Hello,

We build laser welding cells. From next year most cells get one or two rotary axes, as an index table or as the base of a short arm. We want one product for both: a hollow-shaft strain wave servo joint module, complete with holding brake and position feedback. We need about 600 a year.

The output must give 190 N m at 23 rpm all day, 411 N m at peaks, and 38 rpm with light loads. Its bearing carries 1,350 N and 460 N m of tilt lastingly, and 2,300 N and 900 N m briefly, as in an emergency stop. With the power off it must hold 300 N m. It must know its output angle at switch-on without homing, and twist in the gear must not go unseen.

Our gas line and cables run through the middle and need 22 mm clear. The module may be 140 mm high and weigh 7.5 kg. Apart from the leads and the plugs at their far ends, nothing may stand more than 100 mm from the axis.

It sits in a 142 mm recess in an aluminium plate of 400 x 400 x 20 mm, on twelve M5 screws on a 132 mm circle. Our tooling goes on with sixteen M5 screws on a 100 mm circle. The cabinet has a 220 V, 750 W three-phase servo drive, 24 V for the brake, and a 5 V RS-485 port with a backup battery.

The shops are dusty, with some spray, at 0 to 40 C, so we ask for IP65. Signal leads must be safely separated from the motor supply, to IEC 61800-5-1. Our service people must be able to open the module and unplug its leads without soldering.

We can pay 2,500 euros a unit, and 10,000 euros once for tooling. Your maker would be our partner, a precision turning and milling shop. It has no foundry, and one fitter with hand gauges does the assembly.

Regards,
Purchasing, welding cells

The designer's answer:

**What the output asks of the motor**

A strain wave gear with 200 and 202 teeth, its flexspline held and its circular spline turning, gives 202 / 2 = 101. So 23 rpm at the output is 2,323 rpm at the motor, and 38 rpm is 3,838 rpm. I allow 0.35 N m for seals and bearings and 72% in the gear. A motor of 3.1 N m then gives (3.1 - 0.35) x 101 x 0.72 = 200 N m, and its peak of 6.2 N m gives 425 N m. At rated speed it delivers 3.1 x 243 rad/s = 754 W, which suits the drive.

The gear is size 32 in the high-torque kind, good for 433 N m at peaks. Its cam bearing, rated for 10,000 hours at 178 N m and 2,000 rpm, lasts 10,000 x (178 / 190)³ x 2,000 / 2,323 = 7,100 hours at rated duty.

**Where the motor goes**

A housed 750 W motor with a belt is the cheap route. It is typically 80 mm square and, with a brake, over 100 mm long. Beside the 142 mm gear it reaches 71 + 80 = 151 mm from the axis, and 100 is allowed. Behind the gear, which takes 49 mm with its flange, it passes 140 mm of height.

So a frameless motor sits round the bore. From the inside out, the diameters are:
- centre tube, 25 bore and 32 outside
- motor shaft, 33 bore and 45 journals
- rotor, 50 to 71.2
- air gap, 0.4
- stator, 72 to 102
- housing, 118

At 21 kPa of shear in the gap, an 18 mm stack gives 2π x 0.036² x 0.018 x 21,000 = 3.1 N m.

**Finding the height**

From the rear come encoders, brake, motor and gear. The front motor bearing and its seal need room up to 91.5 mm above the rear face, while the gear starts at 76. Stacked before the gear, they would add 15.5 mm and bring the module to 140.5. I put them in a 72 mm boss that reaches into the hollow flexspline, with 3.9 mm of air round it. The module ends at 125 mm.

**Tilt and torque at the output**

Gear, crossed roller bearing and output seal are bought as one matched unit. That serves the price, and spares the shop a bearing fit that it would have to grind. On a roller circle of 113 mm, the lasting load is 1,350 + 2 x 460 / 0.113 = 9.5 kN. Against 38 kN dynamic that is (38 / 9.5)^(10/3) = 100 million turns, or about 73,000 hours at 23 rpm. The brief load is 18.2 kN against 65 kN static, a safety over 3.5.

The customer's sixteen M5 screws pass through flange and circular spline into the bearing's inner ring. With friction of 0.15, 411 N m needs 411 / (16 x 0.15 x 0.05) = 3.4 kN in each. Four M4 screws alone would need 13.7 kN each, more than they can hold, so they only keep the unit together until the load is on.

At the mounting circle each M5 needs 3.5 kN for torque, 2.3 kN for tilt and 1.3 kN for a side load of 2,300 N. Its head bears on the aluminium housing: 7.1 kN on 33 mm² is 215 MPa, and uneven tightening can pass the 240 MPa at which 6061-T6 yields. So the buyer must be asked to put a hardened 10 mm washer under each head.

**Holding with the power off**

A brake on the output would need about 300 / (2 x 0.4 x 0.05) = 7.5 kN of spring force. On the motor shaft, 300 / 101 = 3 N m is enough. I take a 4 N m spring-applied brake, 84 mm across and 15 mm thick, with 160 N of springs. It holds 4 x 101 = 404 N m. Its disc rides on six flats of the shaft, 42 mm across. The air gap is only 0.1 mm, so that a hot coil still pulls the armature in.

**Two angles from one board**

A motor encoder alone cannot see the gear twist. An output encoder alone is a poor guide for commutation through a springy gear. Two complete encoders would mean two boards and two sets of leads, so the price decides for one half-ring board with a magnet ring on either side. One ring turns with the motor shaft. The other turns with the centre tube, which brings the output angle to the rear.

Each ring runs 0.3 mm from its sensor, and the sensors read to 0.4 mm. Machined faces can't hold that over the whole stack, so the fitter sets both gaps. Shims under the board's spacers set the motor's. The output's hub slides on the tube against a foil and is locked with two set screws.

The tube's tail runs in a 30 x 37 x 4 bearing beside the output ring. At the front the tube is held by a carrier with a 1.5 mm web, which bends when a load tilts the flange, so the tail can stay in its bearing.

**Housings from bar, and what that asks**

Housing, brake seat and rear cover are 6061-T6, which is light and leads heat to the plate. Die casting would need three dies, and the tooling money doesn't cover them. At 600 a year the parts are turned and milled from solid. Bearing bores and spigots are turned in one holding, so that the shaft runs true. A dial on its nose must then read the gear's pilot true within 0.03 mm.

The motor shaft is C45, to be hardened where the seal runs: 45 mm at 3,838 rpm is 9 m/s. The lip is FKM. The carrier is stainless 420, likewise to be hardened where a seal runs on it; the model calls for neither yet. The encoder guard is sintered from nylon powder, which needs no mould.

The stator is bonded in and cured at 100 C. Aluminium shrinks more than steel, so below that temperature the housing closes on the joint. A thin rim on the brake seat, 0.3 mm behind the stator, shuts it in as well.

**Keeping the shaft in place**

The gear pushes its wave generator along the axis with about 2 x 411 / 0.081 x 0.07 x tan 20° = 260 N. The front 6809 bearing takes this and the push of the rear bearing's spring, 420 N at most. Its outer ring is clamped by a retainer, and its inner ring sits in retaining compound between a shoulder and a snap ring. The rear bearing floats on a 160 N wave spring.

**Leads, heat and water**

Two conduits leave through M16 glands at the rear, one for power and one for signals. The glands end 90 mm from the axis. Inside, the guard's two dividers part the power cores from the 5 V leads. The thermistor's pair has its own sleeve and its own notch in the brake seat, and the potted end turns keep 3 mm from the walls behind and before them.

At rated duty gear, seals and bearings turn 2.96 x 243 - 458 = 260 W into heat, which leaves through the customer's plate with the motor's own losses. At 12 W/m²K from 0.35 m², 260 W alone warm the plate by 62 C, to over 100 C in air of 40 C. The drive derates at 100 C on the board, which is warmer still. Metal as hot as the housing burns at a touch, and the plate that cools it is hot too. So the housing carries two hot-surface signs, one on either side, and two more go in the box for the plate's two faces. The cell's own guarding must keep hands off housing and plate until they have cooled.

Four lip seals, eight O-rings and four seal screws keep water out and the gear's grease in.

**Assembly and service**

1. Stator, front bearing and retainer go into the housing, then the shaft with rotor and rear bearing.
2. Snap ring, shaft seal, brake seat and brake follow, then the motor's magnet ring and the board.
3. The gear goes on from the front, then flange, carrier and tube in one piece.
4. From the rear come the output's magnet ring, tail bearing, guard and sockets.
5. The cover gets its leads on the bench. Service loops let it be held 50 mm off while the plugs go in. The housing's two signs are stuck on last.

A dowel and two flats bring both encoder hubs back at their old angles. The output's gap must then be set again.

**Check against the brief**

- 190 N m at 23 rpm: torque not shown, as 200 N m leaves only 5% on my allowances for losses; it must be measured. All day missed, as the drive derates: the buyer must be asked for a larger or fan-cooled plate, and for the hours that the gear must last.
- 411 N m peak: 433 allowed by the gear, but the motor's 425 rests on the same allowances. If either torque measures short, the motor's stack must grow. If it is the 190 N m, the buyer's drive must grow too, as the motor already takes all of its 750 W.
- 38 rpm with light loads: met, at 3,838 motor rpm, but not all day, as the gear's catalogue allows 4,800 at most and 3,500 on average.
- 1,350 N and 460 N m: met, with 580 N m allowed.
- 2,300 N and 900 N m: met at standstill. Missed while turning, and so in an emergency stop, as the gear's catalogue then allows 580 N m of tilt. The bearing's seal already comes within 2 mm of the mounting screws' holes, so there is no room for a larger one. The gear unit must give way to one whose bearing is allowed 900 N m while turning, with height, mass, top speed and price worked out anew. Can the buyer widen the recess and screw circles for it, and allow more mass? The model below still lacks this unit and the limit switches for the bore's lines, and both hold up its release.
- Holding 300 N m: met, 404 N m. The brake must be changed when wear opens its gap to 0.15 mm.
- Angle at switch-on, and gear twist seen: met. At 900 N m of tilt I expect the reading to be off by about 1 arcmin.
- Bore 22 mm: met, 25. There is no end stop, so software must protect what runs through it. Should that fail, a torn gas line or live cable could hurt someone, so limit switches in the cell's emergency stop circuit must also end the turn; their places have to be worked out from the slack in the lines, less the angle that a stop from top speed takes.
- Height 140 mm, reach 100 mm, mass 7.5 kg: met as drawn, 125 mm, 90 mm and 6.8 kg. With the larger gear unit the mass is likely missed: if the present unit's 2.46 kg grow as the allowed tilt does, they gain 2.46 x (900 / 580 - 1) = 1.4 kg, which makes 8.2 kg.
- Both bolt circles, the recess and the cabinet's supplies: met as drawn, but the larger gear unit misses the recess and circles unless the buyer widens them. The tooling's screws find their thread 21 mm below the output face.
- IP65, 0 C and IEC 61800-5-1: to be tested. 40 C: missed at rated duty, until the plate is cooled better.
- Opening and unplugging without soldering: met.
- 2,500 euros and 10,000 euros of tooling: not costed; quotes must settle both before release. The matched gear unit, the single board and the parts without dies or moulds serve them.
- 600 a year: not shown. One fitter with some 1,700 hours has 2.8 for each module, so a first build must be timed.

design.py (build123d, millimetres) builds the pieces and their assembly, and ends with product, the parts list, where each made piece names the folder of its shop programs. Its other words: bodies: what moves as one, the first standing still; joins: how the copies of a body hold; joints: a tree, each at 0 in the pose drawn; flexible: thin and springy; couples: gears, screws, belts and cables; cables: drawn only; order: each copy with the way it comes from, and how far; show: about six seconds of the product at work; stands: false if it is held, hung or bolted down; mounted: what a wall, door or bench holds; carries: the load of its use; yearly: how many are made in a year; spec: the ratings, loads, sizes and flows of such a product; drives: what moves each axis; tools: tool points with their payload; unit: two parts of one bought reducer or screw; tolerances: datums, sizes and fits that matter, by piece. Part 1 of 2:

FILE: design.py
"""Hollow-shaft strain wave servo joint module: frame 32, ratio 101, 220 V, with brake and two encoders.

The coaxial pieces share one datum: the axis is z, and heights count from the module's rear face.
A turned outline is a list of corners (diameter, height[, chamfer]) from the rear to the front.
"""

import math

from build123d import *


def polar(radius, angle):
    return radius * math.cos(math.radians(angle)), radius * math.sin(math.radians(angle))


def bolt_circle(diameter, count, first=0):
    return [polar(diameter / 2, first + 360 * k / count) for k in range(count)]


# ---------------------------------------------------------------- fits and standard sizes
SLIP = 0.04  # off a seal's track, which a bearing's ring passes over
SNUG = 0.01  # off a pilot that slides into its bore: held to js6, it lies as h6
TIGHT = 0.01  # on a bearing's journal, and on the three pilots that centre the cam in the gear: held to js5 or js6, it lies as k5 or k6
TUBE_PRESS, ROTOR_PRESS = 0.04, 0.06  # on the seats that are pressed into H6 bores
RING_GLUE, STATOR_GLUE = 0.03, 0.05  # off a seat that is bonded
NIP = 0.2  # the front bearing stands so far proud of its bore, and its retainer clamps even the narrowest that ISO 492 allows
EDGE, LEAD, SEAL_LEAD = 0.3, 0.4, 0.8  # broken edge, lead-in of a fit, lead-in for a seal
M3, M3_CORE, M3_CLEAR, M3_SINK, M3_SINK_DEPTH, M3_CONE = 3, 2.5, 3.4, 6, 3.2, 6.72
M4, M4_CLEAR, M4_SINK, M4_SINK_DEPTH = 4, 4.5, 8, 4.5
M5, M5_CLEAR = 5, 5.5
PITCH = {M3: 0.5, M4: 0.7, M5: 0.8}
RUN_OUT = 1.5  # drilled beyond a blind thread
DOWEL, DOWEL_DRILL, DOWEL_CLOSE, DOWEL_CLEAR, REAM_RUN_OUT = 3, 2.8, 3.1, 3.2, 0.8  # ISO 2338
KEY_W, KEY_L, KEY_SUNK, KEY_ROOM = 4, 12, 2.5, 1.8  # DIN 6885 A
CORD, GROOVE_W, GROOVE_DEPTH = 1.5, 2, 1.15  # O-rings and their grooves

# ---------------------------------------------------------------- the outside
BODY_D, LUG_D, RING_D, FLANGE_D, BORE_D = 118, 141, 142, 115, 25
COVER_TOP, SEAT_TOP, LUG_Z, RIM_Z, GEAR_Z = 24.5, 29.5, 62, 71.5, 76
BRIM_TOP, RING_TOP, RACE_TOP, FLANGE_Z, FACE_Z = 79.6, 101.6, 104, 115, 125
LUGS, MOUNT_PCD, SCALLOP_W, LUG_CORNER = 12, 132, 11, 2
OUTPUT_PCD, OUTPUT_TURN, HOLE_EDGE = 100, -4.5, 0.2
SEAL_PADS, SEAL_PAD_PCD, SEAL_PAD_SIZE = 24, 119, (1.2, 4, 0.3)  # on the back of the output seal
MOUNT_HOLES = bolt_circle(MOUNT_PCD, LUGS)  # for the machine's 12 M5 screws
OUTPUT_HOLES = bolt_circle(OUTPUT_PCD, 16, 11.25)  # for the load's 16 M5 screws
FLANGE_SCREWS = bolt_circle(OUTPUT_PCD, 4)
CARRIER_SCREWS = bolt_circle(70, 4, 45)
GEAR_SCREWS = bolt_circle(130, LUGS, 180 / LUGS)  # one in each lug
REAR_PCD, COVER_SCREW_COUNT, COVER_SCREW_FIRST = 110, 6, 30
COVER_SCREWS = bolt_circle(REAR_PCD, COVER_SCREW_COUNT, COVER_SCREW_FIRST)
SEAT_SCREWS = bolt_circle(REAR_PCD, 3)
REAR_DOWEL = [polar(REAR_PCD / 2, 60)]  # clocks the seat and the cover
SIGNAL_ANGLE, POWER_ANGLE, GLAND_Z, FLAT_R, FLAT_TOP = 245, 295, 11, 55.5, 21.5
GLAND_THREAD, GLAND_PITCH, GLAND_REACH, GLAND_BORE = 16, 1.5, 6, 8.5  # M16 x 1.5
GLAND_AF, GLAND_GRIP, GLAND_NUT_END, GLAND_END = 20, 19, 32.5, 34
CONDUIT_D, CONDUIT_ROOT, CONDUIT_BORE, RIB_PITCH, RIB_W = 13, 11.2, 10, 2.7, 1.7
# Runs of a conduit: (length,) or (radius, turn). The leads are some metres long, and end here after 0.15 m
SIGNAL_RUN = [(17,), (45, 15), (37,), (55, 52), (45,)]
POWER_RUN = [(15,), (35, -17), (38,), (150, 8), (40,)]
PLUG_GRIP, PLUG_L = 10, 44
JACKET_END = GLAND_REACH + 1  # a cable keeps its jacket till it is clear of the gland
SIGN_ANGLES, SIGN_ARC, SIGN_Z, SIGN_H, SIGN_T = (0, 180), 24, 33, 25, 0.2  # hot-surface signs, on both sides of the motor housing

# ---------------------------------------------------------------- the gear unit, size 32
SPLINE_D, SPLINE_TOP, RACE_D, OUTPUT_SEAL_D, OUTPUT_SEAL_W = 110, 118, 112, 122.5, 6
WAVE_D, WAVE_TOP, FLEX_WALL, TEETH_D, GEAR_PILOT_D, GEAR_PILOT_TOP = 79.8, 116, 0.5, 82, 114, 78.3
ROLLER_D, ROLLER_PCD, ROLLER_Z, ROLLERS = 7, 113, 88, 44
RATIO = 101
RACE_BORE, SPLINE_SPIGOT_Z, BRIM_SPIGOT_D, BRIM_SPIGOT_TOP = 88, 100.5, 117, 81.5  # spigots centre the spline and the brim on the output bearing
SPLINE_SCREWS = bolt_circle(OUTPUT_PCD, 4, 45)
GEAR_RING_D, BRIM_RING_D, FLANGE_RING_D = 118, 120, 85  # bores of the O-rings on both faces of the brim, and on the spline
NOSE_D, WAVE_HUB_Z, WAVE_GROOVE_Z = 44, 93.5, 94.7  # the cam's H6 bore, with an O-ring that shuts the grease out of the shaft
INNER_SEAL_D, INNER_SEAL_STOP = 47, 45.5

# ---------------------------------------------------------------- motor, shaft and bearings
STATOR_D, STATOR_BORE, STATOR_Z, STATOR_TOP, END_TURNS, SLOTS, TOOTH_W = 102, 72, 50, 68, 3.5, 18, 6
CAP_D, CAP_BORE, CAP_T, WINDING_CLEAR = 96, 73, 1, 3  # the end turns are potted in insulating caps, and keep 3 mm from the metal behind and before them
STATOR_SHOULDER, STATOR_PIN_L, STATOR_PIN_TOP = 97, 16, 78
STATOR_PIN = [polar(STATOR_D / 2, 180)]  # half in the housing, half in a notch behind a tooth: it clocks the stator's leads to their window
AIR_GAP, MAGNET_T, POLES, ROTOR_BORE, ROTOR_Z, ROTOR_TOP = 0.4, 3, 16, 50, 49.5, 68.5
JOURNAL_D, BEARING_D, BEARING_W, INNER_SHOULDER, OUTER_SHOULDER, REAR_BEARING_Z = 45, 58, 7, 48.5, 54.5, 41.5  # 6809
WALL_Z = STATOR_TOP + END_TURNS + WINDING_CLEAR
FRONT_BEARING_Z = WALL_Z - NIP
REAR_BEARING_TOP, FRONT_BEARING_TOP = REAR_BEARING_Z + BEARING_W, FRONT_BEARING_Z + BEARING_W
SHAFT_BORE, SHAFT_Z, SHAFT_TOP, SHAFT_PCD, COLLAR_D, COLLAR_TOP = 33, 23, 100, 39, 54, 71
SNAP_GROOVE_D, SNAP_T, SNAP_PLAY, SHAFT_SEAL_Z, SEAL_W = 43.8, 1.5, 0.1, 84.5, 7
SNAP_GROOVES = [REAR_BEARING_Z - SNAP_T, FRONT_BEARING_TOP - SNAP_PLAY]  # a groove's play lies under its bearing, so the ring stands close
DRIVE_AF, DRIVE_TOP = 42, 38  # six flats on the shaft's rear end drive the brake's disc
WAVE_SCREWS, WAVE_DOWEL = bolt_circle(SHAFT_PCD, 6), [polar(SHAFT_PCD / 2, 30)]
HUB_SCREWS, HUB_DOWEL = bolt_circle(SHAFT_PCD, 3, 60), [polar(SHAFT_PCD / 2, 0)]  # the dowel keeps the commutation angle
ROTOR_KEY_Z, SHAFT_THREAD, SHAFT_DOWEL_DEPTH = 59, 7.5, 5.5
RETAINER_D, RETAINER_T, RETAINER_SCREWS = 71, 2, bolt_circle(64, 4, 45)
SPIGOT_D, BOSS_D, HOUSING_THREAD, DOWEL_DEPTH = 103, 72, 10, 8

# ---------------------------------------------------------------- brake and its seat
BRAKE_D, BRAKE_BORE, BRAKE_Z, MAGNET_TOP, DISC_D, DISC_Z, DISC_TOP, WEB_Z = 84, 46.5, 23.5, 31.5, 70, 34, 36.6, 38.5
BRAKE_STROKE = 0.1  # the armature's air gap; released, the disc has half of it on each side
ARMATURE_TOP, PLATE_Z = DISC_Z - BRAKE_STROKE / 2, DISC_TOP + BRAKE_STROKE / 2
WEB_TOP = STATOR_Z - END_TURNS - WINDING_CLEAR
BRAKE_PCD, BRAKE_FIRST, BRAKE_SINK_DEPTH = 77, 60, 3.5
BRAKE_SCREWS, BRAKE_SPRINGS = bolt_circle(BRAKE_PCD, 3, BRAKE_FIRST), bolt_circle(BRAKE_PCD, 6, 30)
COIL_D, COIL_BORE, COIL_Z, OUTLET_ANGLE, OUTLET_SIZE = 69, 56, 25.8, 257, (7, 4, 4)
COVER_BORE, PILOT_Z, SPIGOT_TOP, SPIGOT_GROOVE_Z, SEAT_RING_D, SPRING_Z = 98, 21.5, 36, 31.5, 100.5, 40
SEAT_BOSS_D, STOP_D, STOP_BORE, STOP_TOP = 64, 101.6, 99, STATOR_Z - 0.3  # a thin rim on the seat shuts the stator in from the rear
SPRING_D, SPRING_BORE, SPRING_T, WAVES = 57.4, 52.6, 0.6, 5
# The window passes the motor's socket, and the notch the thermistor's plug, as the seat goes on; the brake then covers all but the sleeves.
WINDOW_ANGLE, WINDOW_R, WINDOW_SIZE, WINDOW_CORNER = 328, 39.75, (14.5, 16), 3.5
NOTCH_ANGLE, NOTCH_R, NOTCH_SIZE = 236, 42.25, (10, 7)
LEADS_R, LEAD_PITCH, LINER_W, LINER_T, LINER_Z, THERMISTOR_LINER_D = 44.5, 3, 4, 0.5, 25, 3.5
LEADS_Z = STATOR_Z - END_TURNS - CAP_T

# ---------------------------------------------------------------- centre tube, encoders and cover
TUBE_D, TUBE_STOCK_D, TUBE_Z, TUBE_TOP, MOUTH_D = 30, 32, 0.8, 124, 30.5
CARRIER_D, CARRIER_HUB_D, CARRIER_Z, CARRIER_TOP, CARRIER_RING_D = 80, 35, 108, 121, 76
DIAPHRAGM_D, DIAPHRAGM_TOP = 62, 119.5  # the carrier's thin web lets the tube follow its tail bearing when a load tilts the flange
TAIL_D, TAIL_W, TAIL_Z = 37, 4, 5.8  # 6706; its outer ring floats in the cover
TAIL_TOP = TAIL_Z + TAIL_W
TRACK_D, TRACK_BORE, TRACK_T, SENSOR_R = 64.5, 50, 1.5, 28.75  # magnet rings of 64 and 63 pole pairs
MOTOR_HUB_D, MOTOR_HUB_RECESS, MOTOR_HUB_WEB_Z, MOTOR_HUB_TOP = 48.5, 45.5, 21, 25
OUTPUT_HUB_D, OUTPUT_HUB_TOP, HUB_DISC_T = 44, 17.4, 1.5
HUB_SEAT_D, TUBE_STEP_Z, TUBE_FLAT_R, TUBE_FLAT_W = 31.5, 18, 15.2, 5  # the output's hub slides along this seat to set its ring's gap
SET_SCREW_Z, SET_SCREW_L, SET_SCREW_ANGLES = 15.1, 6, (270, 0)
BOARD_R, BOARD_INNER_R, BOARD_T, BOARD_ANGLE, BOARD_HOLE, BOARD_CORNER = 48.5, 23.5, 1.6, 135, 3.2, 1.5
SPACER_L, SPACER_STUD, SPACER_THREAD = 5, 6, 4
SHIM_D, SHIM_BORE, SHIM_T = 6, 3.1, 0.3  # DIN 988, under each spacer: picked from 0.1 to 0.5 thick, they set the motor ring's gap
SENSOR_H, SENSOR_GAP = 0.9, 0.3  # a sensor reads its warm ferrite ring from 0.4 away at most
BOARD_Z = PILOT_Z - SHIM_T - SPACER_L
MOTOR_TRACK_Z, OUTPUT_TRACK_TOP = BOARD_Z + SENSOR_H + SENSOR_GAP, BOARD_Z - BOARD_T - SENSOR_H - SENSOR_GAP
OUTPUT_TRACK_Z = OUTPUT_TRACK_TOP - TRACK_T
DECK_R, DECK_THREAD = 45, 9.5  # the threads in the seat's rear face, round the brake
BOARD_HOLES = [polar(DECK_R, 90 + a) for a in (-60, 0, 60)]
SPACERS = [polar(DECK_R, BOARD_ANGLE + a) for a in (-60, 0, 60)]
FEEDBACK_X, THERMISTOR_X, HEADER_Y, HEADER_DEPTH, HEADER_H, HEADER_PITCH = -41, 41, 0.8, 4.1, 4.25, 1.25  # JST GH, side entry
POWER_SOCKET_ANGLE, BRAKE_SOCKET_ANGLE, EARTH_ANGLE = 357, 275, 308
SOCKET_R, SOCKET_L, SOCKET_PITCH, SOCKET_WALL, PLUG_BACK, LATCH_W, EAR_T, EAR_W = 38.4, 14, 3, 0.6, 6, 3, 2, 6
SOCKET_SCREWS, EARTH_SCREW = [polar(DECK_R, a) for a in (POWER_SOCKET_ANGLE, BRAKE_SOCKET_ANGLE)], [polar(DECK_R, EARTH_ANGLE)]
GUARD_D, GUARD_BORE, GUARD_HOLE, GUARD_Z, GUARD_T, GUARD_SKIRT_TOP = 69, 66.6, 44.5, 8.4, 1.2, 12.6
GUARD_FEET, DIVIDERS, DIVIDER_R, DIVIDER_Z = (246, 38), (251, 33), 48.2, 3.2  # two dividers part the power cores from the 5 V leads
GUARD_SCREWS = [polar(DECK_R, a) for a in GUARD_FEET]
DECK_THREADS = SPACERS + SOCKET_SCREWS + EARTH_SCREW + GUARD_SCREWS
COVER_FLOOR, REAR_SEAL_Z, REAR_SEAL_W, COVER_BOSS_D, COVER_BOSS_TOP, COVER_DOWEL_DEPTH = 2.5, 1.2, 4, 43, 9.6, 5

# ---------------------------------------------------------------- turned outlines of the made pieces
FLANGE_OUTSIDE = [(FLANGE_D, FLANGE_Z, EDGE), (FLANGE_D, FACE_Z, 0.5)]
FLANGE_INSIDE = [
    (SPLINE_D, FLANGE_Z, LEAD), (SPLINE_D, SPLINE_TOP),  # skirt round the circular spline
    (CARRIER_D, SPLINE_TOP, EDGE), (CARRIER_D, CARRIER_TOP),  # recess for the tube carrier
    (MOUTH_D, CARRIER_TOP, EDGE), (MOUTH_D, FACE_Z, LEAD)]

CARRIER_OUTSIDE = [
    (CARRIER_HUB_D, CARRIER_Z, SEAL_LEAD), (CARRIER_HUB_D, SPLINE_TOP),  # track of the inner seal
    (CARRIER_D - SNUG, SPLINE_TOP, EDGE), (CARRIER_D - SNUG, CARRIER_TOP - GROOVE_DEPTH, EDGE),
    (CARRIER_RING_D, CARRIER_TOP - GROOVE_DEPTH), (CARRIER_RING_D, CARRIER_TOP, 0.2)]  # rebate for the O-ring, outside the screws
CARRIER_INSIDE = [(TUBE_D, CARRIER_Z, EDGE), (TUBE_D, DIAPHRAGM_TOP, EDGE), (DIAPHRAGM_D, DIAPHRAGM_TOP, 0.5), (DIAPHRAGM_D, CARRIER_TOP, EDGE)]

TUBE_OUTSIDE = [
    (TUBE_D - SLIP, TUBE_Z, SEAL_LEAD), (TUBE_D - SLIP, TAIL_Z - 0.5),  # track of the rear seal
    (TUBE_D + TIGHT, TAIL_Z), (TUBE_D + TIGHT, TAIL_TOP),  # journal of the tail bearing
    (HUB_SEAT_D - SNUG, TAIL_TOP, 0.2), (HUB_SEAT_D - SNUG, TUBE_STEP_Z),  # its shoulder, and the seat of the encoder's hub
    (TUBE_STOCK_D, TUBE_STEP_Z), (TUBE_STOCK_D, CARRIER_Z),
    (TUBE_D + TUBE_PRESS, CARRIER_Z), (TUBE_D + TUBE_PRESS, TUBE_TOP, LEAD)]
TUBE_INSIDE = [(BORE_D, TUBE_Z, LEAD), (BORE_D, TUBE_TOP, LEAD)]

HOUSING_OUTSIDE = [
    (BODY_D, SEAT_TOP, LEAD), (BODY_D, LUG_Z), (LUG_D, LUG_Z, EDGE), (LUG_D, RIM_Z),
    (RING_D, RIM_Z), (RING_D, GEAR_Z, EDGE),
    (GEAR_PILOT_D + TIGHT, GEAR_Z), (GEAR_PILOT_D + TIGHT, GEAR_PILOT_TOP, EDGE),  # pilot in the flexspline's brim
    (BOSS_D, GEAR_PILOT_TOP), (BOSS_D, SHAFT_SEAL_Z + SEAL_W, 0.5)]
HOUSING_INSIDE = [
    (SPIGOT_D, SEAT_TOP, 0.6), (SPIGOT_D, WEB_TOP), (STATOR_D, WEB_TOP + 2), (STATOR_D, STATOR_TOP),
    (STATOR_SHOULDER, STATOR_TOP), (STATOR_SHOULDER, WALL_Z),
    (BEARING_D, WALL_Z, LEAD), (BEARING_D, FRONT_BEARING_TOP),
    (OUTER_SHOULDER, FRONT_BEARING_TOP), (OUTER_SHOULDER, SHAFT_SEAL_Z),
    (BEARING_D, SHAFT_SEAL_Z), (BEARING_D, SHAFT_SEAL_Z + SEAL_W, SEAL_LEAD)]

SEAT_OUTSIDE = [
    (COVER_BORE - SNUG, PILOT_Z, LEAD), (COVER_BORE - SNUG, COVER_TOP), (BODY_D, COVER_TOP, LEAD), (BODY_D, SEAT_TOP, LEAD),
    (SPIGOT_D + TIGHT, SEAT_TOP), (SPIGOT_D + TIGHT, SPIGOT_TOP), (STOP_D, SPIGOT_TOP + 2), (STOP_D, STOP_TOP, EDGE)]
SEAT_INSIDE = [
    (BRAKE_D, PILOT_Z, LEAD), (BRAKE_D, WEB_Z), (OUTER_SHOULDER - 1, WEB_Z), (OUTER_SHOULDER - 1, SPRING_Z),
    (BEARING_D, SPRING_Z), (BEARING_D, REAR_BEARING_TOP, LEAD), (STOP_BORE, REAR_BEARING_TOP), (STOP_BORE, STOP_TOP)]
SPIGOT_GROOVE_D = SPIGOT_D - 2 * GROOVE_DEPTH

COVER_OUTSIDE = [(BODY_D, 0, LEAD), (BODY_D, COVER_TOP, LEAD)]
COVER_INSIDE = [
    (TUBE_D + 2, 0, EDGE), (TUBE_D + 2, REAR_SEAL_Z), (TAIL_D, REAR_SEAL_Z), (TAIL_D, COVER_BOSS_TOP, LEAD),  # one bore for seal and tail bearing
    (COVER_BORE, COVER_BOSS_TOP), (COVER_BORE, COVER_TOP - GROOVE_DEPTH),
    (COVER_BORE + 2 * GROOVE_W, COVER_TOP - GROOVE_DEPTH), (COVER_BORE + 2 * GROOVE_W, COVER_TOP)]

JOURNAL_FIT = JOURNAL_D + TIGHT
SHAFT_OUTSIDE = [
    (JOURNAL_D - SNUG, SHAFT_Z, LEAD), (JOURNAL_D - SNUG, REAR_BEARING_Z - 1),  # pilot of the encoder's hub
    (JOURNAL_FIT, REAR_BEARING_Z - 0.5), (JOURNAL_FIT, REAR_BEARING_TOP),
    (INNER_SHOULDER, REAR_BEARING_TOP), (INNER_SHOULDER, ROTOR_Z),
    (ROTOR_BORE + ROTOR_PRESS, ROTOR_Z, EDGE), (ROTOR_BORE + ROTOR_PRESS, ROTOR_TOP),
    (COLLAR_D, ROTOR_TOP, EDGE), (COLLAR_D, COLLAR_TOP, EDGE), (INNER_SHOULDER, COLLAR_TOP), (INNER_SHOULDER, FRONT_BEARING_Z),
    (JOURNAL_FIT, FRONT_BEARING_Z), (JOURNAL_FIT, FRONT_BEARING_TOP + 0.5),
    (JOURNAL_D - SLIP, FRONT_BEARING_TOP + 1), (JOURNAL_D - SLIP, WAVE_HUB_Z - 1.8),  # track of the seal, and its lead-in
    (NOSE_D + TIGHT, WAVE_HUB_Z - 0.5), (NOSE_D + TIGHT, SHAFT_TOP, 0.5)]  # pilot of the wave generator
SHAFT_INSIDE = [(SHAFT_BORE, SHAFT_Z, EDGE), (SHAFT_BORE, SHAFT_TOP, EDGE)]

TRACK_SEAT_D = TRACK_BORE - RING_GLUE
MOTOR_HUB_OUTSIDE = [
    (TRACK_SEAT_D, MOTOR_TRACK_Z, EDGE), (TRACK_SEAT_D, MOTOR_TRACK_Z + TRACK_T),
    (TRACK_D, MOTOR_TRACK_Z + TRACK_T), (TRACK_D, MOTOR_TRACK_Z + TRACK_T + HUB_DISC_T, EDGE),
    (MOTOR_HUB_D, MOTOR_TRACK_Z + TRACK_T + HUB_DISC_T), (MOTOR_HUB_D, MOTOR_HUB_TOP, EDGE)]
MOTOR_HUB_INSIDE = [
    (MOTOR_HUB_RECESS, MOTOR_TRACK_Z, EDGE), (MOTOR_HUB_RECESS, MOTOR_HUB_WEB_Z),  # room for the screws' heads
    (SHAFT_BORE, MOTOR_HUB_WEB_Z, EDGE), (SHAFT_BORE, SHAFT_Z), (JOURNAL_D, SHAFT_Z), (JOURNAL_D, MOTOR_HUB_TOP, EDGE)]

OUTPUT_HUB_OUTSIDE = [
    (TRACK_D, OUTPUT_TRACK_Z - HUB_DISC_T, EDGE), (TRACK_D, OUTPUT_TRACK_Z),
    (TRACK_SEAT_D, OUTPUT_TRACK_Z), (TRACK_SEAT_D, OUTPUT_TRACK_TOP, EDGE),
    (OUTPUT_HUB_D, OUTPUT_TRACK_TOP), (OUTPUT_HUB_D, OUTPUT_HUB_TOP, EDGE)]
OUTPUT_HUB_INSIDE = [(HUB_SEAT_D, OUTPUT_TRACK_Z - HUB_DISC_T, 0.2), (HUB_SEAT_D, OUTPUT_HUB_TOP, EDGE)]


# ---------------------------------------------------------------- features that many pieces share
def half_section(outside, inside):
    """Both outlines as points (radius, height), with their chamfers cut; the inner one runs back to the rear."""
    corners = outside + inside[::-1]
    points = [Vector(c[0] / 2, c[1]) for c in corners]
    outer, inner = [], []
    for k, (corner, point) in enumerate(zip(corners, points)):
        neighbours = (points[k - 1], points[(k + 1) % len(points)])
        cut = [point + (n - point).normalized() * corner[2] for n in neighbours] if len(corner) > 2 else [point]
        (outer if k < len(outside) else inner).extend((p.X, p.Y) for p in cut)
    return outer, inner


def turned(outside, inside):
    """The sketch to revolve about z."""
    outer, inner = half_section(outside, inside)
    with BuildSketch(Plane.XZ) as sketch:
        Polygon(*outer, *inner, align=None)
    return sketch.sketch


def annulus(outer, inner, start, end, edge=0):
    """The sketch of a plain ring, to revolve about z."""
    broken = (edge,) if edge else ()
    return turned([(outer, start, *broken), (outer, end, *broken)], [(inner, start, *broken), (inner, end, *broken)])


def from_front(points, z):
    """Places whose holes and screws point to the rear."""
    return [Location((x, y, z)) for x, y in points]


def from_rear(points, z):
    """Places whose holes and screws point to the front."""
    return [Location((x, y, z), (180, 0, 0)) for x, y in points]


def radial(angle, radius, z):
    """A place whose z points away from the axis, and whose x lies level."""
    return Plane((*polar(radius, angle), z), x_dir=(*polar(1, angle + 90), 0), z_dir=(*polar(1, angle), 0)).location


def holes(places, diameter, depth=None):
    with Locations(*places):
        Hole(diameter / 2, depth)


def tapped_m3(places, depth):
    holes(places, M3, depth)
    holes(places, M3_CORE, depth + RUN_OUT)


def face_groove(bore, z):
    """Cuts the groove for an O-ring of that bore; its front end lies at z."""
    revolve(annulus(bore + CORD + GROOVE_W, bore + CORD - GROOVE_W, z - GROOVE_DEPTH, z), Axis.Z, mode=Mode.SUBTRACT)


def reamed(places, depth):
    holes(places, DOWEL, depth)
    holes(places, DOWEL_DRILL, depth + REAM_RUN_OUT)


def keyway(bore, start, end):
    """Cuts a hub's keyway on +x."""
    with Locations((0, 0, start)):
        Box(bore / 2 + KEY_ROOM, KEY_W, end - start, align=(Align.MIN, Align.CENTER, Align.MIN), mode=Mode.SUBTRACT)


def threads(places, size, depth, pitch=None, male=False):
    return [{"male": male, "d": size, "pitch": pitch or PITCH[size], "from": list(p.position), "to": list((p * Pos(0, 0, -depth)).position)} for p in places]


# ---------------------------------------------------------------- made pieces
def make_output_flange():
    with BuildPart() as flange:
        revolve(turned(FLANGE_OUTSIDE, FLANGE_INSIDE), Axis.Z)
        with Locations(*from_front(FLANGE_SCREWS, FACE_Z)):
            CounterBoreHole(M4_CLEAR / 2, M4_SINK / 2, M4_SINK_DEPTH)
        for points, size in ((OUTPUT_HOLES, M5_CLEAR), (CARRIER_SCREWS, M3)):
            with Locations(*from_front(points, FACE_Z)):
                CounterSinkHole(size / 2, size / 2 + HOLE_EDGE, counter_sink_angle=90)
    return flange.part


def make_tube_carrier():
    with BuildPart() as carrier:
        revolve(turned(CARRIER_OUTSIDE, CARRIER_INSIDE), Axis.Z)
        with Locations(*from_rear(CARRIER_SCREWS, SPLINE_TOP)):
            CounterSinkHole(M3_CLEAR / 2, M3_CONE / 2, counter_sink_angle=90)
    return carrier.part


def make_centre_tube():
    with BuildPart() as tube:
        revolve(turned(TUBE_OUTSIDE, TUBE_INSIDE), Axis.Z)
        with BuildSketch(*[Plane(radial(angle, TUBE_FLAT_R, SET_SCREW_Z)) for angle in SET_SCREW_ANGLES]):  # flats for the set screws
            Rectangle(TUBE_D / 2, TUBE_FLAT_W)
        extrude(amount=1, mode=Mode.SUBTRACT)
    return tube.part


def lug_gaps():
    """What is milled out between the lugs: a round-ended slot at each mounting hole, with rounded mouths."""
    with BuildSketch(Plane.XY.offset(LUG_Z)) as lugs:
        Circle(LUG_D / 2)
        with PolarLocations(MOUNT_PCD / 2 + SCALLOP_W / 2, LUGS):
            SlotCenterToCenter(SCALLOP_W, SCALLOP_W, mode=Mode.SUBTRACT)
        mouths = [v for v in lugs.vertices() if abs(math.hypot(v.X, v.Y) - LUG_D / 2) < 1e-3]
        fillet(mouths, LUG_CORNER)
    with BuildSketch(Plane.XY.offset(LUG_Z)) as gaps:
        Circle(RING_D / 2)
        add(lugs.sketch_local, mode=Mode.SUBTRACT)
    return gaps.sketch


def make_motor_housing():
    with BuildPart() as housing:
        revolve(turned(HOUSING_OUTSIDE, HOUSING_INSIDE), Axis.Z)
        extrude(lug_gaps(), RIM_Z - LUG_Z, dir=(0, 0, 1), mode=Mode.SUBTRACT)
        face_groove(GEAR_RING_D, GEAR_Z)
        holes(from_rear(MOUNT_HOLES, RIM_Z), M5_CLEAR)
        with Locations(*from_rear(GEAR_SCREWS, LUG_Z)):
            CounterBoreHole(M4_CLEAR / 2, M4_SINK / 2, M4_SINK_DEPTH)
        tapped_m3(from_rear(COVER_SCREWS + SEAT_SCREWS, SEAT_TOP) + from_rear(RETAINER_SCREWS, WALL_Z), HOUSING_THREAD)
        holes(from_front(STATOR_PIN, GEAR_PILOT_TOP), DOWEL, GEAR_PILOT_TOP - STATOR_PIN_TOP + STATOR_PIN_L)
        reamed(from_rear(REAR_DOWEL, SEAT_TOP), DOWEL_DEPTH)
    return housing.part


def make_brake_seat():
    with BuildPart() as seat:
        revolve(turned(SEAT_OUTSIDE, SEAT_INSIDE), Axis.Z)
        revolve(annulus(BODY_D, SPIGOT_GROOVE_D, SPIGOT_GROOVE_Z, SPIGOT_GROOVE_Z + GROOVE_W), Axis.Z, mode=Mode.SUBTRACT)
        revolve(annulus(STOP_BORE, SEAT_BOSS_D, WEB_TOP, REAR_BEARING_TOP), Axis.Z, mode=Mode.SUBTRACT)  # room of the end turns
        with BuildSketch(Plane.XY.offset(PILOT_Z)):
            with PolarLocations(WINDOW_R, 1, WINDOW_ANGLE):
                RectangleRounded(*WINDOW_SIZE, WINDOW_CORNER)
            with PolarLocations(NOTCH_R, 1, NOTCH_ANGLE):
                SlotOverall(*NOTCH_SIZE)
        extrude(amount=WEB_TOP - PILOT_Z, dir=(0, 0, 1), mode=Mode.SUBTRACT)
        holes(from_rear(COVER_SCREWS, COVER_TOP), M3_CLEAR)
        with Locations(*from_rear(SEAT_SCREWS, COVER_TOP)):
            CounterBoreHole(M3_CLEAR / 2, M3_SINK / 2, M3_SINK_DEPTH)
        holes(from_rear(REAR_DOWEL, COVER_TOP), DOWEL_CLEAR)
        holes(from_rear(BRAKE_SCREWS, WEB_Z), M3)
        tapped_m3(from_rear(DECK_THREADS, PILOT_Z), DECK_THREAD)
    return seat.part


def make_rear_cover():
    with BuildPart() as cover:
        revolve(turned(COVER_OUTSIDE, COVER_INSIDE), Axis.Z)
        revolve(annulus(COVER_BORE, COVER_BOSS_D, COVER_FLOOR, COVER_BOSS_TOP), Axis.Z, mode=Mode.SUBTRACT)
        with BuildSketch():  # flats for the glands
            with PolarLocations(FLAT_R, 2, SIGNAL_ANGLE, POWER_ANGLE - SIGNAL_ANGLE, endpoint=True):
                Rectangle(BODY_D / 2 - FLAT_R, BODY_D / 2, align=(Align.MIN, Align.CENTER))
        extrude(amount=FLAT_TOP, mode=Mode.SUBTRACT)
        with BuildSketch():  # notches for the screws' heads
            with PolarLocations(REAR_PCD / 2 + M3_SINK / 2, COVER_SCREW_COUNT, COVER_SCREW_FIRST):
                SlotCenterToCenter(M3_SINK, M3_SINK)
        extrude(amount=M3_SINK_DEPTH, mode=Mode.SUBTRACT)
        holes(from_rear(COVER_SCREWS, 0), M3_CLEAR)
        holes(from_front(REAR_DOWEL, COVER_TOP), DOWEL_CLEAR, COVER_DOWEL_DEPTH)
        holes(GLANDS, GLAND_THREAD, 2 * GLAND_REACH)
    return cover.part


def make_motor_shaft():
    with BuildPart() as shaft:
        revolve(turned(SHAFT_OUTSIDE, SHAFT_INSIDE), Axis.Z)
        for z in SNAP_GROOVES:
            revolve(annulus(INNER_SHOULDER, SNAP_GROOVE_D, z, z + SNAP_T + SNAP_PLAY), Axis.Z, mode=Mode.SUBTRACT)
        with BuildSketch(Plane.XY.offset(SHAFT_Z)):
            Circle(COLLAR_D / 2)
            RegularPolygon(DRIVE_AF / 2, 6, major_radius=False, mode=Mode.SUBTRACT)
        extrude(amount=DRIVE_TOP - SHAFT_Z, mode=Mode.SUBTRACT)
        with BuildSketch(Plane(KEY)):
            SlotOverall(KEY_L, KEY_W, rotation=90)
        extrude(amount=KEY_W, mode=Mode.SUBTRACT)
        tapped_m3(from_front(WAVE_SCREWS, SHAFT_TOP) + from_rear(HUB_SCREWS, SHAFT_Z), SHAFT_THREAD)
        reamed(from_front(WAVE_DOWEL, SHAFT_TOP) + from_rear(HUB_DOWEL, SHAFT_Z), SHAFT_DOWEL_DEPTH)
    return shaft.part


def make_bearing_retainer():
    with BuildPart() as retainer:
        with BuildSketch():
            Circle(RETAINER_D / 2)
            Circle(OUTER_SHOULDER / 2, mode=Mode.SUBTRACT)
            with Locations(*RETAINER_SCREWS):
                Circle(M3_CLEAR / 2, mode=Mode.SUBTRACT)
        extrude(amount=RETAINER_T)
    return retainer.part


def make_motor_encoder_hub():
    with BuildPart() as hub:
        revolve(turned(MOTOR_HUB_OUTSIDE, MOTOR_HUB_INSIDE), Axis.Z)
        holes(from_rear(HUB_SCREWS, MOTOR_HUB_WEB_Z), M3_CLEAR)
        holes(from_rear(HUB_DOWEL, MOTOR_HUB_WEB_Z), DOWEL_CLOSE)
    return hub.part


def make_output_encoder_hub():
    with BuildPart() as hub:
        revolve(turned(OUTPUT_HUB_OUTSIDE, OUTPUT_HUB_INSIDE), Axis.Z)
        holes([radial(angle, OUTPUT_HUB_D / 2, SET_SCREW_Z) for angle in SET_SCREW_ANGLES], M3, OUTPUT_HUB_D / 4)
    return hub.part


def make_encoder_guard():
    """A cup over both magnet rings, which keeps the cables' slack off them; on the board's side it is only a skirt."""
    with BuildPart() as guard:
        with BuildSketch(Plane.XY.offset(GUARD_Z)):
            Circle(GUARD_D / 2)
            Circle(GUARD_HOLE / 2, mode=Mode.SUBTRACT)
        extrude(amount=PILOT_Z - GUARD_Z)
        with BuildSketch(Plane.XY.offset(PILOT_Z - EAR_T)):  # feet
            for angle in GUARD_FEET:
                with PolarLocations((GUARD_BORE / 2 + DECK_R) / 2, 1, angle):
                    SlotCenterToCenter(DECK_R - GUARD_BORE / 2, EAR_W)
        extrude(amount=EAR_T)
        with BuildSketch(Plane.XY.offset(DIVIDER_Z)):
            for angle in DIVIDERS:
                with PolarLocations(DIVIDER_R, 1, angle):
                    Rectangle(DIVIDER_R - GUARD_HOLE / 2 - 1, GUARD_T, align=(Align.MAX, Align.CENTER))
        extrude(amount=PILOT_Z - DIVIDER_Z)
        holes(from_front([(0, 0)], PILOT_Z), GUARD_BORE, PILOT_Z - GUARD_Z - GUARD_T)
        with BuildSketch(Plane.XY.offset(GUARD_SKIRT_TOP)):  # room of the board
            with PolarLocations(-1, 1, BOARD_ANGLE):
                Rectangle(BOARD_R, 2 * BOARD_R, align=(Align.MIN, Align.CENTER))
        extrude(amount=PILOT_Z - GUARD_SKIRT_TOP, mode=Mode.SUBTRACT)
        holes(from_front(GUARD_SCREWS, PILOT_Z), M3_CLEAR, EAR_T)
    return guard.part


def make_encoder_board():
    with BuildPart() as board:
        with BuildSketch() as outline:
            Circle(BOARD_R)
            Circle(BOARD_INNER_R, mode=Mode.SUBTRACT)
            split(bisect_by=Plane.XZ, keep=Keep.BOTTOM)
            fillet(outline.vertices(), BOARD_CORNER)
            with Locations(*BOARD_HOLES):
                Circle(BOARD_HOLE / 2, mode=Mode.SUBTRACT)
        extrude(amount=BOARD_T)
    return board.part


# ---------------------------------------------------------------- bought: the gear unit (teeth and the cam's ovality aren't drawn
def raceway():
    """The square section that the crossed rollers run in."""
    with BuildSketch(Plane.XZ) as sketch:
        with Locations((ROLLER_PCD / 2, ROLLER_Z)):
            Rectangle(ROLLER_D, ROLLER_D, rotation=45)
    return sketch.sketch


def make_mounting_ring():
    seal_z = RING_TOP - OUTPUT_SEAL_W
    with BuildPart() as ring:
        revolve(turned([(RING_D, BRIM_TOP, EDGE), (RING_D, RING_TOP, 0.5)],
                       [(BRIM_SPIGOT_D, BRIM_TOP, EDGE), (BRIM_SPIGOT_D, BRIM_SPIGOT_TOP + 0.3), (RACE_D + 2, BRIM_SPIGOT_TOP + 0.3),
                        (RACE_D + 2, seal_z), (OUTPUT_SEAL_D, seal_z), (OUTPUT_SEAL_D, RING_TOP, LEAD)]), Axis.Z)
        face_groove(BRIM_RING_D, BRIM_TOP + GROOVE_DEPTH)
        revolve(raceway(), Axis.Z, mode=Mode.SUBTRACT)
        with Locations(*from_front(MOUNT_HOLES, RING_TOP)):
            CounterSinkHole(M5_CLEAR / 2, M5_CLEAR / 2 + EDGE, counter_sink_angle=90)
        holes(from_rear(GEAR_SCREWS, BRIM_TOP), M4, 14)
    return ring.part


def make_crossed_rollers():
    with BuildPart() as rollers:
        with Locations((0, 0, ROLLER_Z)):
            Torus(ROLLER_PCD / 2, 1)  # the spacers between the rollers
            for first, lean in ((0, 45), (360 / ROLLERS, -45)):
                with PolarLocations(ROLLER_PCD / 2, ROLLERS // 2, first):
                    Cylinder(ROLLER_D / 2 - 0.02, ROLLER_D - 0.25, rotation=(0, lean, 0))
    return rollers.part


def make_inner_ring():
    with BuildPart() as ring:
        revolve(turned([(RACE_D, BRIM_TOP + 1.4, 0.5), (RACE_D, RACE_TOP, 0.5)],
                       [(RACE_BORE, BRIM_TOP + 1.4, 0.5), (RACE_BORE, RACE_TOP - GROOVE_DEPTH),
                        (RACE_BORE + 2 * GROOVE_W, RACE_TOP - GROOVE_DEPTH), (RACE_BORE + 2 * GROOVE_W, RACE_TOP)]), Axis.Z)
        revolve(raceway(), Axis.Z, mode=Mode.SUBTRACT)
        holes(from_front(OUTPUT_HOLES, RACE_TOP), M5, 10)
        holes(from_front(FLANGE_SCREWS, RACE_TOP), M4, 10)
        holes(from_front(SPLINE_SCREWS, RACE_TOP), M3, 7)
    return ring.part


def make_circular_spline():
    with BuildPart() as spline:
        revolve(turned([(RACE_BORE, SPLINE_SPIGOT_Z, EDGE), (RACE_BORE, RACE_TOP), (SPLINE_D - SNUG, RACE_TOP, LEAD), (SPLINE_D - SNUG, SPLINE_TOP, LEAD)],
                       [(TEETH_D + 0.1, SPLINE_SPIGOT_Z, LEAD), (TEETH_D + 0.1, SPLINE_TOP, LEAD)]), Axis.Z)
        face_groove(FLANGE_RING_D, SPLINE_TOP)
        holes(from_front(OUTPUT_HOLES, SPLINE_TOP), M5_CLEAR)
        holes(from_front(FLANGE_SCREWS, SPLINE_TOP), M4_CLEAR)
        with Locations(*from_front(SPLINE_SCREWS, SPLINE_TOP)):
            CounterBoreHole(M3_CLEAR / 2, M3_SINK / 2, M3_SINK_DEPTH)
    return spline.part


def make_flexspline():
    sleeve, top, under = WAVE_D + 2 * FLEX_WALL, WAVE_TOP + 1, BRIM_TOP - FLEX_WALL
    with BuildPart() as flexspline:
        revolve(turned([(RING_D - 0.2, GEAR_Z, EDGE), (RING_D - 0.2, BRIM_TOP, EDGE),
                        (BRIM_SPIGOT_D, BRIM_TOP), (BRIM_SPIGOT_D, BRIM_SPIGOT_TOP, EDGE), (GEAR_PILOT_D, BRIM_SPIGOT_TOP), (GEAR_PILOT_D - 1, BRIM_TOP),
                        (sleeve, BRIM_TOP, 1.2), (sleeve, RACE_TOP - 1), (TEETH_D, RACE_TOP + 0.5), (TEETH_D, top)],
                       [(GEAR_PILOT_D, GEAR_Z, EDGE), (GEAR_PILOT_D, under), (WAVE_D, under, 1.5), (WAVE_D, top)]), Axis.Z)
        holes(from_rear(MOUNT_HOLES, GEAR_Z), M5_CLEAR)
        holes(from_rear(GEAR_SCREWS, GEAR_Z), M4_CLEAR)
    return flexspline.part


def make_wave_generator():
    """The cam with its thin ball bearing."""
    ball_pcd, seal_z = 69.5, WAVE_TOP - SEAL_W
    with BuildPart() as generator:
        revolve(turned([(52, WAVE_HUB_Z, EDGE), (52, RACE_TOP - 2), (61, RACE_TOP), (63, RACE_TOP), (63, WAVE_TOP, EDGE)],
                       [(NOSE_D, WAVE_HUB_Z, LEAD), (NOSE_D, SHAFT_TOP), (SHAFT_BORE, SHAFT_TOP), (SHAFT_BORE, RACE_TOP), (INNER_SEAL_STOP, RACE_TOP),
                        (INNER_SEAL_STOP, seal_z), (INNER_SEAL_D, seal_z), (INNER_SEAL_D, WAVE_TOP, LEAD)]), Axis.Z)
        revolve(annulus(NOSE_D + 2 * GROOVE_DEPTH, NOSE_D, WAVE_GROOVE_Z, WAVE_GROOVE_Z + GROOVE_W), Axis.Z, mode=Mode.SUBTRACT)
        with Locations((0, 0, (RACE_TOP + WAVE_TOP) / 2)), PolarLocations(ball_pcd / 2, 23, 5):
            Sphere(3.6)
        revolve(annulus(WAVE_D - 0.06, 76, RACE_TOP, WAVE_TOP, EDGE), Axis.Z)
        holes(from_front(WAVE_SCREWS, RACE_TOP), M3_CLEAR, RACE_TOP - SHAFT_TOP)
        holes(from_rear(WAVE_DOWEL, SHAFT_TOP), DOWEL_CLOSE, 2.7)
    return generator.part


def make_output_seal():
    with BuildPart() as seal:
        add(make_lip_seal(RACE_D, OUTPUT_SEAL_D, OUTPUT_SEAL_W - 0.5, 0.6))
        with PolarLocations(SEAL_PAD_PCD / 2, SEAL_PADS):
            Box(*SEAL_PAD_SIZE, align=(Align.CENTER, Align.CENTER, Align.MAX))
    return seal.part


# ---------------------------------------------------------------- bought: motor, brake, bearings, seals
def make_stator():
    with BuildPart() as stator:
        with BuildSketch(Plane.XY.offset(STATOR_Z)):
            Circle((STATOR_D - STATOR_GLUE) / 2)
            Circle(STATOR_D / 2 - 4, mode=Mode.SUBTRACT)
            with PolarLocations(STATOR_BORE / 2 - 1, SLOTS):
                Rectangle(12.5, TOOTH_W, align=(Align.MIN, Align.CENTER))
                Rectangle(2.5, 10.5, align=(Align.MIN, Align.CENTER))
            Circle(STATOR_BORE / 2, mode=Mode.SUBTRACT)
            with Locations(*STATOR_PIN):
                Circle(DOWEL_CLEAR / 2, mode=Mode.SUBTRACT)
        extrude(amount=STATOR_TOP - STATOR_Z)
    return stator.part


def make_stator_winding():
    stack, middle = STATOR_TOP - STATOR_Z, (STATOR_Z + STATOR_TOP) / 2
    with BuildPart() as winding:
        with BuildSketch(*[Plane(radial(360 * k / SLOTS, STATOR_BORE / 2 + 2, middle)) for k in range(SLOTS)]):
            RectangleRounded(TOOTH_W + 6.4, stack + 2 * END_TURNS, END_TURNS)
            Rectangle(TOOTH_W, stack, mode=Mode.SUBTRACT)
        extrude(amount=8)
        revolve(annulus(93, 80, STATOR_Z - END_TURNS, STATOR_Z - 1), Axis.Z)  # ring that joins the coils
    return winding.part


def make_winding_cap():
    """Its open side lies on the stack. The epoxy that fills it isn't drawn."""
    with BuildPart() as cap:
        revolve(annulus(CAP_D, CAP_BORE, 0, END_TURNS + CAP_T), Axis.Z)
        revolve(annulus(CAP_D - 2 * CAP_T, CAP_BORE + 2 * CAP_T, 0, END_TURNS), Axis.Z, mode=Mode.SUBTRACT)
    return cap.part


def make_rotor():
    outer = STATOR_BORE / 2 - AIR_GAP
    with BuildPart() as rotor:
        revolve(annulus(2 * outer, ROTOR_BORE, ROTOR_Z, ROTOR_TOP, LEAD), Axis.Z)
        with BuildSketch(Plane.XY.offset(ROTOR_Z)):  # gaps between the magnets
            with PolarLocations(outer, POLES):
                Rectangle(2 * MAGNET_T, 1.6)
        extrude(amount=ROTOR_TOP - ROTOR_Z, mode=Mode.SUBTRACT)
        keyway(ROTOR_BORE, ROTOR_Z, ROTOR_TOP)
    return rotor.part


def make_brake_magnet():
    with BuildPart() as magnet:
        revolve(turned([(BRAKE_D - 0.1, BRAKE_Z, EDGE), (BRAKE_D - 0.1, MAGNET_TOP, EDGE)],
                       [(MOTOR_HUB_D + 1.5, BRAKE_Z), (MOTOR_HUB_D + 1.5, MOTOR_HUB_TOP + 0.5), (BRAKE_BORE, MOTOR_HUB_TOP + 0.5), (BRAKE_BORE, MAGNET_TOP)]), Axis.Z)
        revolve(annulus(COIL_D, COIL_BORE, COIL_Z, MAGNET_TOP), Axis.Z, mode=Mode.SUBTRACT)
        with BuildSketch(Plane.XY.offset(BRAKE_Z)):  # notches for the screws' heads
            with PolarLocations((BRAKE_PCD + M3_SINK) / 2, len(BRAKE_SCREWS), BRAKE_FIRST):
                SlotCenterToCenter(M3_SINK, M3_SINK)
        extrude(amount=BRAKE_SINK_DEPTH, mode=Mode.SUBTRACT)
        holes(from_rear(BRAKE_SCREWS, BRAKE_Z), M3_CLEAR)
        holes(from_front(BRAKE_SPRINGS, MAGNET_TOP), 4.2, 5)
        with Locations(BRAKE_OUTLET):
            Box(*OUTLET_SIZE, align=(Align.MIN, Align.CENTER, Align.MIN), mode=Mode.SUBTRACT)
    return magnet.part


def make_brake_coil():
    with BuildPart() as coil:
        revolve(annulus(COIL_D, COIL_BORE, COIL_Z, MAGNET_TOP - 0.5), Axis.Z)
    return coil.part


def make_brake_outlet():
    """The insulating block in which the coil's two ends meet their leads."""
    with BuildPart() as outlet:
        Box(*OUTLET_SIZE, align=(Align.MIN, Align.CENTER, Align.MIN))
    return outlet.part


def make_brake_armature():
    """It covers both poles, and its stroke is so short that a hot coil still pulls it in against the springs' 160 N."""
    with BuildPart() as armature:
        revolve(annulus(BRAKE_D - 1, BRAKE_BORE, MAGNET_TOP, ARMATURE_TOP), Axis.Z)
        with BuildSketch(Plane.XY.offset(MAGNET_TOP)):
            with PolarLocations(BRAKE_PCD / 2 + 2, len(BRAKE_SCREWS), BRAKE_FIRST):
                SlotCenterToCenter(4, 5.7)
        extrude(amount=DISC_Z - MAGNET_TOP, mode=Mode.SUBTRACT)
    return armature.part


def make_brake_plate():
    with BuildPart() as plate:
        revolve(annulus(BRAKE_D - 0.1, COIL_BORE, PLATE_Z, WEB_Z, LEAD), Axis.Z)
        with BuildSketch(Plane.XY.offset(MAGNET_TOP)):  # distance sleeves
            with Locations(*BRAKE_SCREWS):
                Circle(2.75)
        extrude(amount=PLATE_Z - MAGNET_TOP)
        holes(from_rear(BRAKE_SCREWS, MAGNET_TOP), M3_CLEAR)
    return plate.part


def make_brake_disc():
    with BuildPart() as disc:
        with BuildSketch(Plane.XY.offset(DISC_Z)):
            Circle(JOURNAL_D / 2 + 0.2)
            RegularPolygon(DRIVE_AF / 2 + 0.05, 6, major_radius=False, mode=Mode.INTERSECT)
        drive = extrude(amount=DISC_TOP - DISC_Z, mode=Mode.PRIVATE)
        revolve(annulus(DISC_D, COIL_BORE, DISC_Z, DISC_TOP), Axis.Z)  # linings
        revolve(annulus(COIL_BORE, DRIVE_AF - 2, DISC_Z + 0.2, DISC_TOP - 0.2), Axis.Z)
        add(drive, mode=Mode.SUBTRACT)
    return disc.part


def make_brake_spring():
    with BuildPart() as spring:
        revolve(annulus(4, 2.6, 0, 5), Axis.Z)
    return spring.part

def make_bearing_inner(bore, outer, width):
    section = (outer - bore) / 2
    with BuildPart() as ring:
        revolve(annulus(bore + 0.7 * section, bore, 0, width, 0.06 * section), Axis.Z)
        with Locations((0, 0, width / 2)):
            Torus((bore + section) / 2, 0.28 * section + 0.02, mode=Mode.SUBTRACT)
    return ring.part


def make_bearing_outer(bore, outer, width):
    """With its balls and seals."""
    section, seal_t = (outer - bore) / 2, 0.08 * width
    with BuildPart() as ring:
        revolve(annulus(outer, outer - 0.7 * section, 0, width, 0.06 * section), Axis.Z)
        for z in (seal_t, width - 2 * seal_t):
            revolve(annulus(outer - 0.7 * section, bore + 0.7 * section + 0.06, z, z + seal_t), Axis.Z)
        with Locations((0, 0, width / 2)), PolarLocations((bore + section) / 2, 24):
            Sphere(0.28 * section, rotation=(90, 0, 90))
    return ring.part


def make_wave_spring():
    """It is 2.6 high when free and gives 160 N as fitted; it is drawn 0.15 into each face that it presses on."""
    thick, height, inner, outer = SPRING_T, REAR_BEARING_Z - SPRING_Z + 0.3, SPRING_BORE / 2, SPRING_D / 2
    with BuildPart() as spring:
        for half in (0, 180):
            sections = []
            for angle in range(half, half + 181, 9):
                z = (height - thick) * (1 + math.cos(math.radians(WAVES * angle))) / 2
                sections.append(Face(Wire.make_polygon([(*polar(r, angle), z + h) for r, h in ((inner, 0), (outer, 0), (outer, thick), (inner, thick))])))
            loft(sections, ruled=True)
    return spring.part


def make_snap_ring():
    with BuildPart() as ring:
        revolve(annulus(INNER_SHOULDER, SNAP_GROOVE_D, 0, SNAP_T), Axis.Z, 345)
    return ring.part


def make_lip_seal(shaft, outer, width, bite=0.3):
    """DIN 3760 A, its back on z = 0; the lip is drawn free, so far inside the shaft."""
    wall = min(1.2, (outer - shaft) / 8)
    with BuildPart() as seal:
        revolve(turned([(outer, 0, EDGE), (outer, width, EDGE), (outer - 2 * wall, width), (outer - 2 * wall, wall), (shaft + 3 * wall, wall), (shaft + 2.4 * wall, 0.85 * width)],
                       [(shaft + wall, 0), (shaft + wall, 0.4 * width), (shaft - 2 * bite, 0.65 * width), (shaft + 0.6 * wall, 0.85 * width)]), Axis.Z)
    return seal.part


def make_o_ring(bore):
    with BuildPart() as ring:
        Torus((bore + CORD) / 2, CORD / 2)
    return ring.part


def make_magnet_ring():
    with BuildPart() as ring:
        revolve(annulus(TRACK_D, TRACK_BORE, 0, TRACK_T), Axis.Z)
    return ring.part


def make_hot_surface_sign():
    """It lies round the motor housing."""
    with BuildPart() as sign:
        revolve(annulus(BODY_D + 2 * SIGN_T, BODY_D, SIGN_Z, SIGN_Z + SIGN_H), Axis.Z, SIGN_ARC)
    return sign.part


# ---------------------------------------------------------------- bought: fasteners
def hex_socket(flats, top, depth):
    with BuildSketch(Plane.XY.offset(top - depth)) as sketch:
        RegularPolygon(flats / 2, 6, major_radius=False)
    extrude(sketch.sketch, depth, mode=Mode.SUBTRACT)


def make_cap_screw(size, length):
    head, key = {M3: (5.5, 2.5), M4: (7, 3)}[size]
    with BuildPart() as screw:
        revolve(turned([(size, -length, 0.12 * size), (size, 0), (head, 0), (head, size, 0.1 * size)], [(0, -length), (0, size)]), Axis.Z)
        hex_socket(key, size, 0.55 * size)
    return screw.part


def make_countersunk_screw(length):
    """A seal screw with an ISO 10642 head; the O-ring in its cone isn't drawn."""
    with BuildPart() as screw:
        revolve(turned([(M3, -length, EDGE), (M3, (M3 - M3_CONE) / 2), (M3_CONE, 0)], [(0, -length), (0, 0)]), Axis.Z)
        hex_socket(2, 0, 1.3)
    return screw.part


def make_set_screw(length):
    with BuildPart() as screw:
        revolve(turned([(M3, -length, 0.36), (M3, 0)], [(0, -length), (0, 0)]), Axis.Z)
        hex_socket(1.5, 0, 2.3)
    return screw.part


def make_dowel(length):
    with BuildPart() as dowel:
        revolve(turned([(DOWEL, 0, EDGE), (DOWEL, length, EDGE)], [(0, 0), (0, length)]), Axis.Z)
    return dowel.part


def make_key():
    with BuildPart() as key:
        with BuildSketch():
            SlotOverall(KEY_L, KEY_W, rotation=90)
        extrude(amount=KEY_W)
    return key.part


def make_spacer():
    with BuildPart() as spacer:
        with BuildSketch():
            RegularPolygon(2.5, 6, major_radius=False)
        extrude(amount=SPACER_L)
        Cylinder(M3 / 2, SPACER_STUD, align=(Align.CENTER, Align.CENTER, Align.MAX))
        holes([Pos(0, 0, SPACER_L)], M3, SPACER_THREAD)
    return spacer.part


def make_spacer_shim():
    with BuildPart() as shim:
        revolve(annulus(SHIM_D, SHIM_BORE, 0, SHIM_T), Axis.Z)
    return shim.part


# ---------------------------------------------------------------- bought: glands, conduits, plugs
def hexagon(flats, start, end, turn=0):
    """Adds a hexagon with turned-off corners."""
    with BuildSketch(Plane.XY.offset(start)) as sketch:
        RegularPolygon(flats / 2, 6, major_radius=False, rotation=turn)
    prism = extrude(sketch.sketch, end - start, mode=Mode.PRIVATE)
    blank = revolve(turned([(1.09 * flats, start, 0.8), (1.09 * flats, end, 0.8)], [(0, start), (0, end)]), Axis.Z, mode=Mode.PRIVATE)
    add(prism & blank)


def make_gland():
    with BuildPart() as gland:
        revolve(turned([(GLAND_THREAD, -GLAND_REACH, 0.6), (GLAND_THREAD, 3.5), (16.5, 3.5), (16.5, 17.5), (17, 17.5), (17, 26)], [(0, -GLAND_REACH), (0, 26)]), Axis.Z)
        hexagon(18, 0, 3)
        hexagon(GLAND_AF, 13, 17.5, 15)
        holes([Pos(0, 0, 0)], GLAND_BORE)
        holes([Pos(0, 0, 26)], 14.5, 26 - GLAND_GRIP)
    return gland.part


def make_gland_nut():
    with BuildPart() as nut:
        with Locations((0, 0, GLAND_GRIP)):
            Cylinder(GLAND_AF / 2 - 0.25, GLAND_NUT_END - GLAND_GRIP, align=(Align.CENTER, Align.CENTER, Align.MIN))
        fillet(nut.edges().sort_by(Axis.Z)[-1], 2.4)
        hexagon(GLAND_AF, GLAND_GRIP, GLAND_GRIP + 5.5)
        holes([Pos(0, 0, GLAND_GRIP)], 14.5)
        holes([Pos(0, 0, GLAND_GRIP)], 17, 26 - GLAND_GRIP)
    return nut.part


def make_gland_insert():
    with BuildPart() as insert:
        revolve(annulus(14.5, CONDUIT_D - 0.45, GLAND_GRIP, GLAND_END, EDGE), Axis.Z)
    return insert.part


def conduit_path(angle, run):
    """The conduit's centre line, from its seat in the gland outward."""
    point, way = Vector(*polar(FLAT_R + GLAND_GRIP, angle), GLAND_Z), Vector(*polar(1, angle))
    with BuildLine(Plane.XY, mode=Mode.PRIVATE) as path:
        point = Vector(point.X, point.Y)
        for step in run:
            edge = Line(point, point + way * step[0]) if len(step) == 1 else JernArc(point, way, *step)
            point, way = edge @ 1, edge % 1
    return Wire(path.edges()).moved(Pos(0, 0, GLAND_Z))


def across(path, distance):
    """The plane square to a path at a distance along it."""
    share = distance / path.length
    return Plane(path @ share, x_dir=(path % share).cross(Vector(0, 0, 1)), z_dir=path % share)


def make_conduit(path):
    with BuildPart() as conduit:
        with BuildSketch(across(path, 0)):
            Circle(CONDUIT_ROOT / 2)
            Circle(CONDUIT_BORE / 2, mode=Mode.SUBTRACT)
        sweep(path=path)
        with BuildSketch(*[across(path, 0.3 + k * RIB_PITCH) for k in range(int((path.length - 0.3) / RIB_PITCH))]):
            Circle(CONDUIT_D / 2)
            Circle(CONDUIT_BORE / 2 + 0.3, mode=Mode.SUBTRACT)
        extrude(amount=RIB_W)
    return conduit.part


def make_round_plug(poles):
    """An M17 cable plug; the conduit's end stops on z = 0."""
    end = PLUG_L - PLUG_GRIP
    with BuildPart() as plug:
        revolve(turned([(18, -PLUG_GRIP, 1.5), (18, 0), (19.5, 2), (19.5, 18), (2 * GLAND_Z, 18, 1), (2 * GLAND_Z, end, 1)],
                       [(CONDUIT_D, -PLUG_GRIP, LEAD), (CONDUIT_D, 0), (GLAND_BORE, 0), (GLAND_BORE, 10), (0, 10), (0, end)]), Axis.Z)
        holes([Pos(0, 0, end)], 17, 8)
        with Locations((0, 0, end - 8)):
            with PolarLocations(4.5, poles):
                Cylinder(0.6, 6, align=(Align.CENTER, Align.CENTER, Align.MIN))
            with Locations((0, 8, 0)):
                Box(2, 2, 7, align=(Align.CENTER, Align.CENTER, Align.MIN))  # key
    return plug.part


def socket_size(rows):
    """Width and height of a socket with two poles in each row; it lies on z = 0 and stands out to the rear."""
    return 2 * (SOCKET_PITCH + SOCKET_WALL), rows * SOCKET_PITCH + 2 * SOCKET_WALL


def plug_nose(rows, play):
    """The keyed section of a plug."""
    with BuildSketch(Plane.XZ) as nose:
        with Locations((SOCKET_R, -socket_size(rows)[1] / 2)):
            Rectangle(2 * SOCKET_PITCH - 0.4 + play, rows * SOCKET_PITCH - 0.4 + play)
        chamfer(nose.vertices().group_by(Axis.X)[-1].sort_by(Axis.Y)[-1], 0.8)
    return nose.sketch


def latch_place(rows):
    return Pos(SOCKET_R, SOCKET_L / 2, -socket_size(rows)[1]) * FLIP
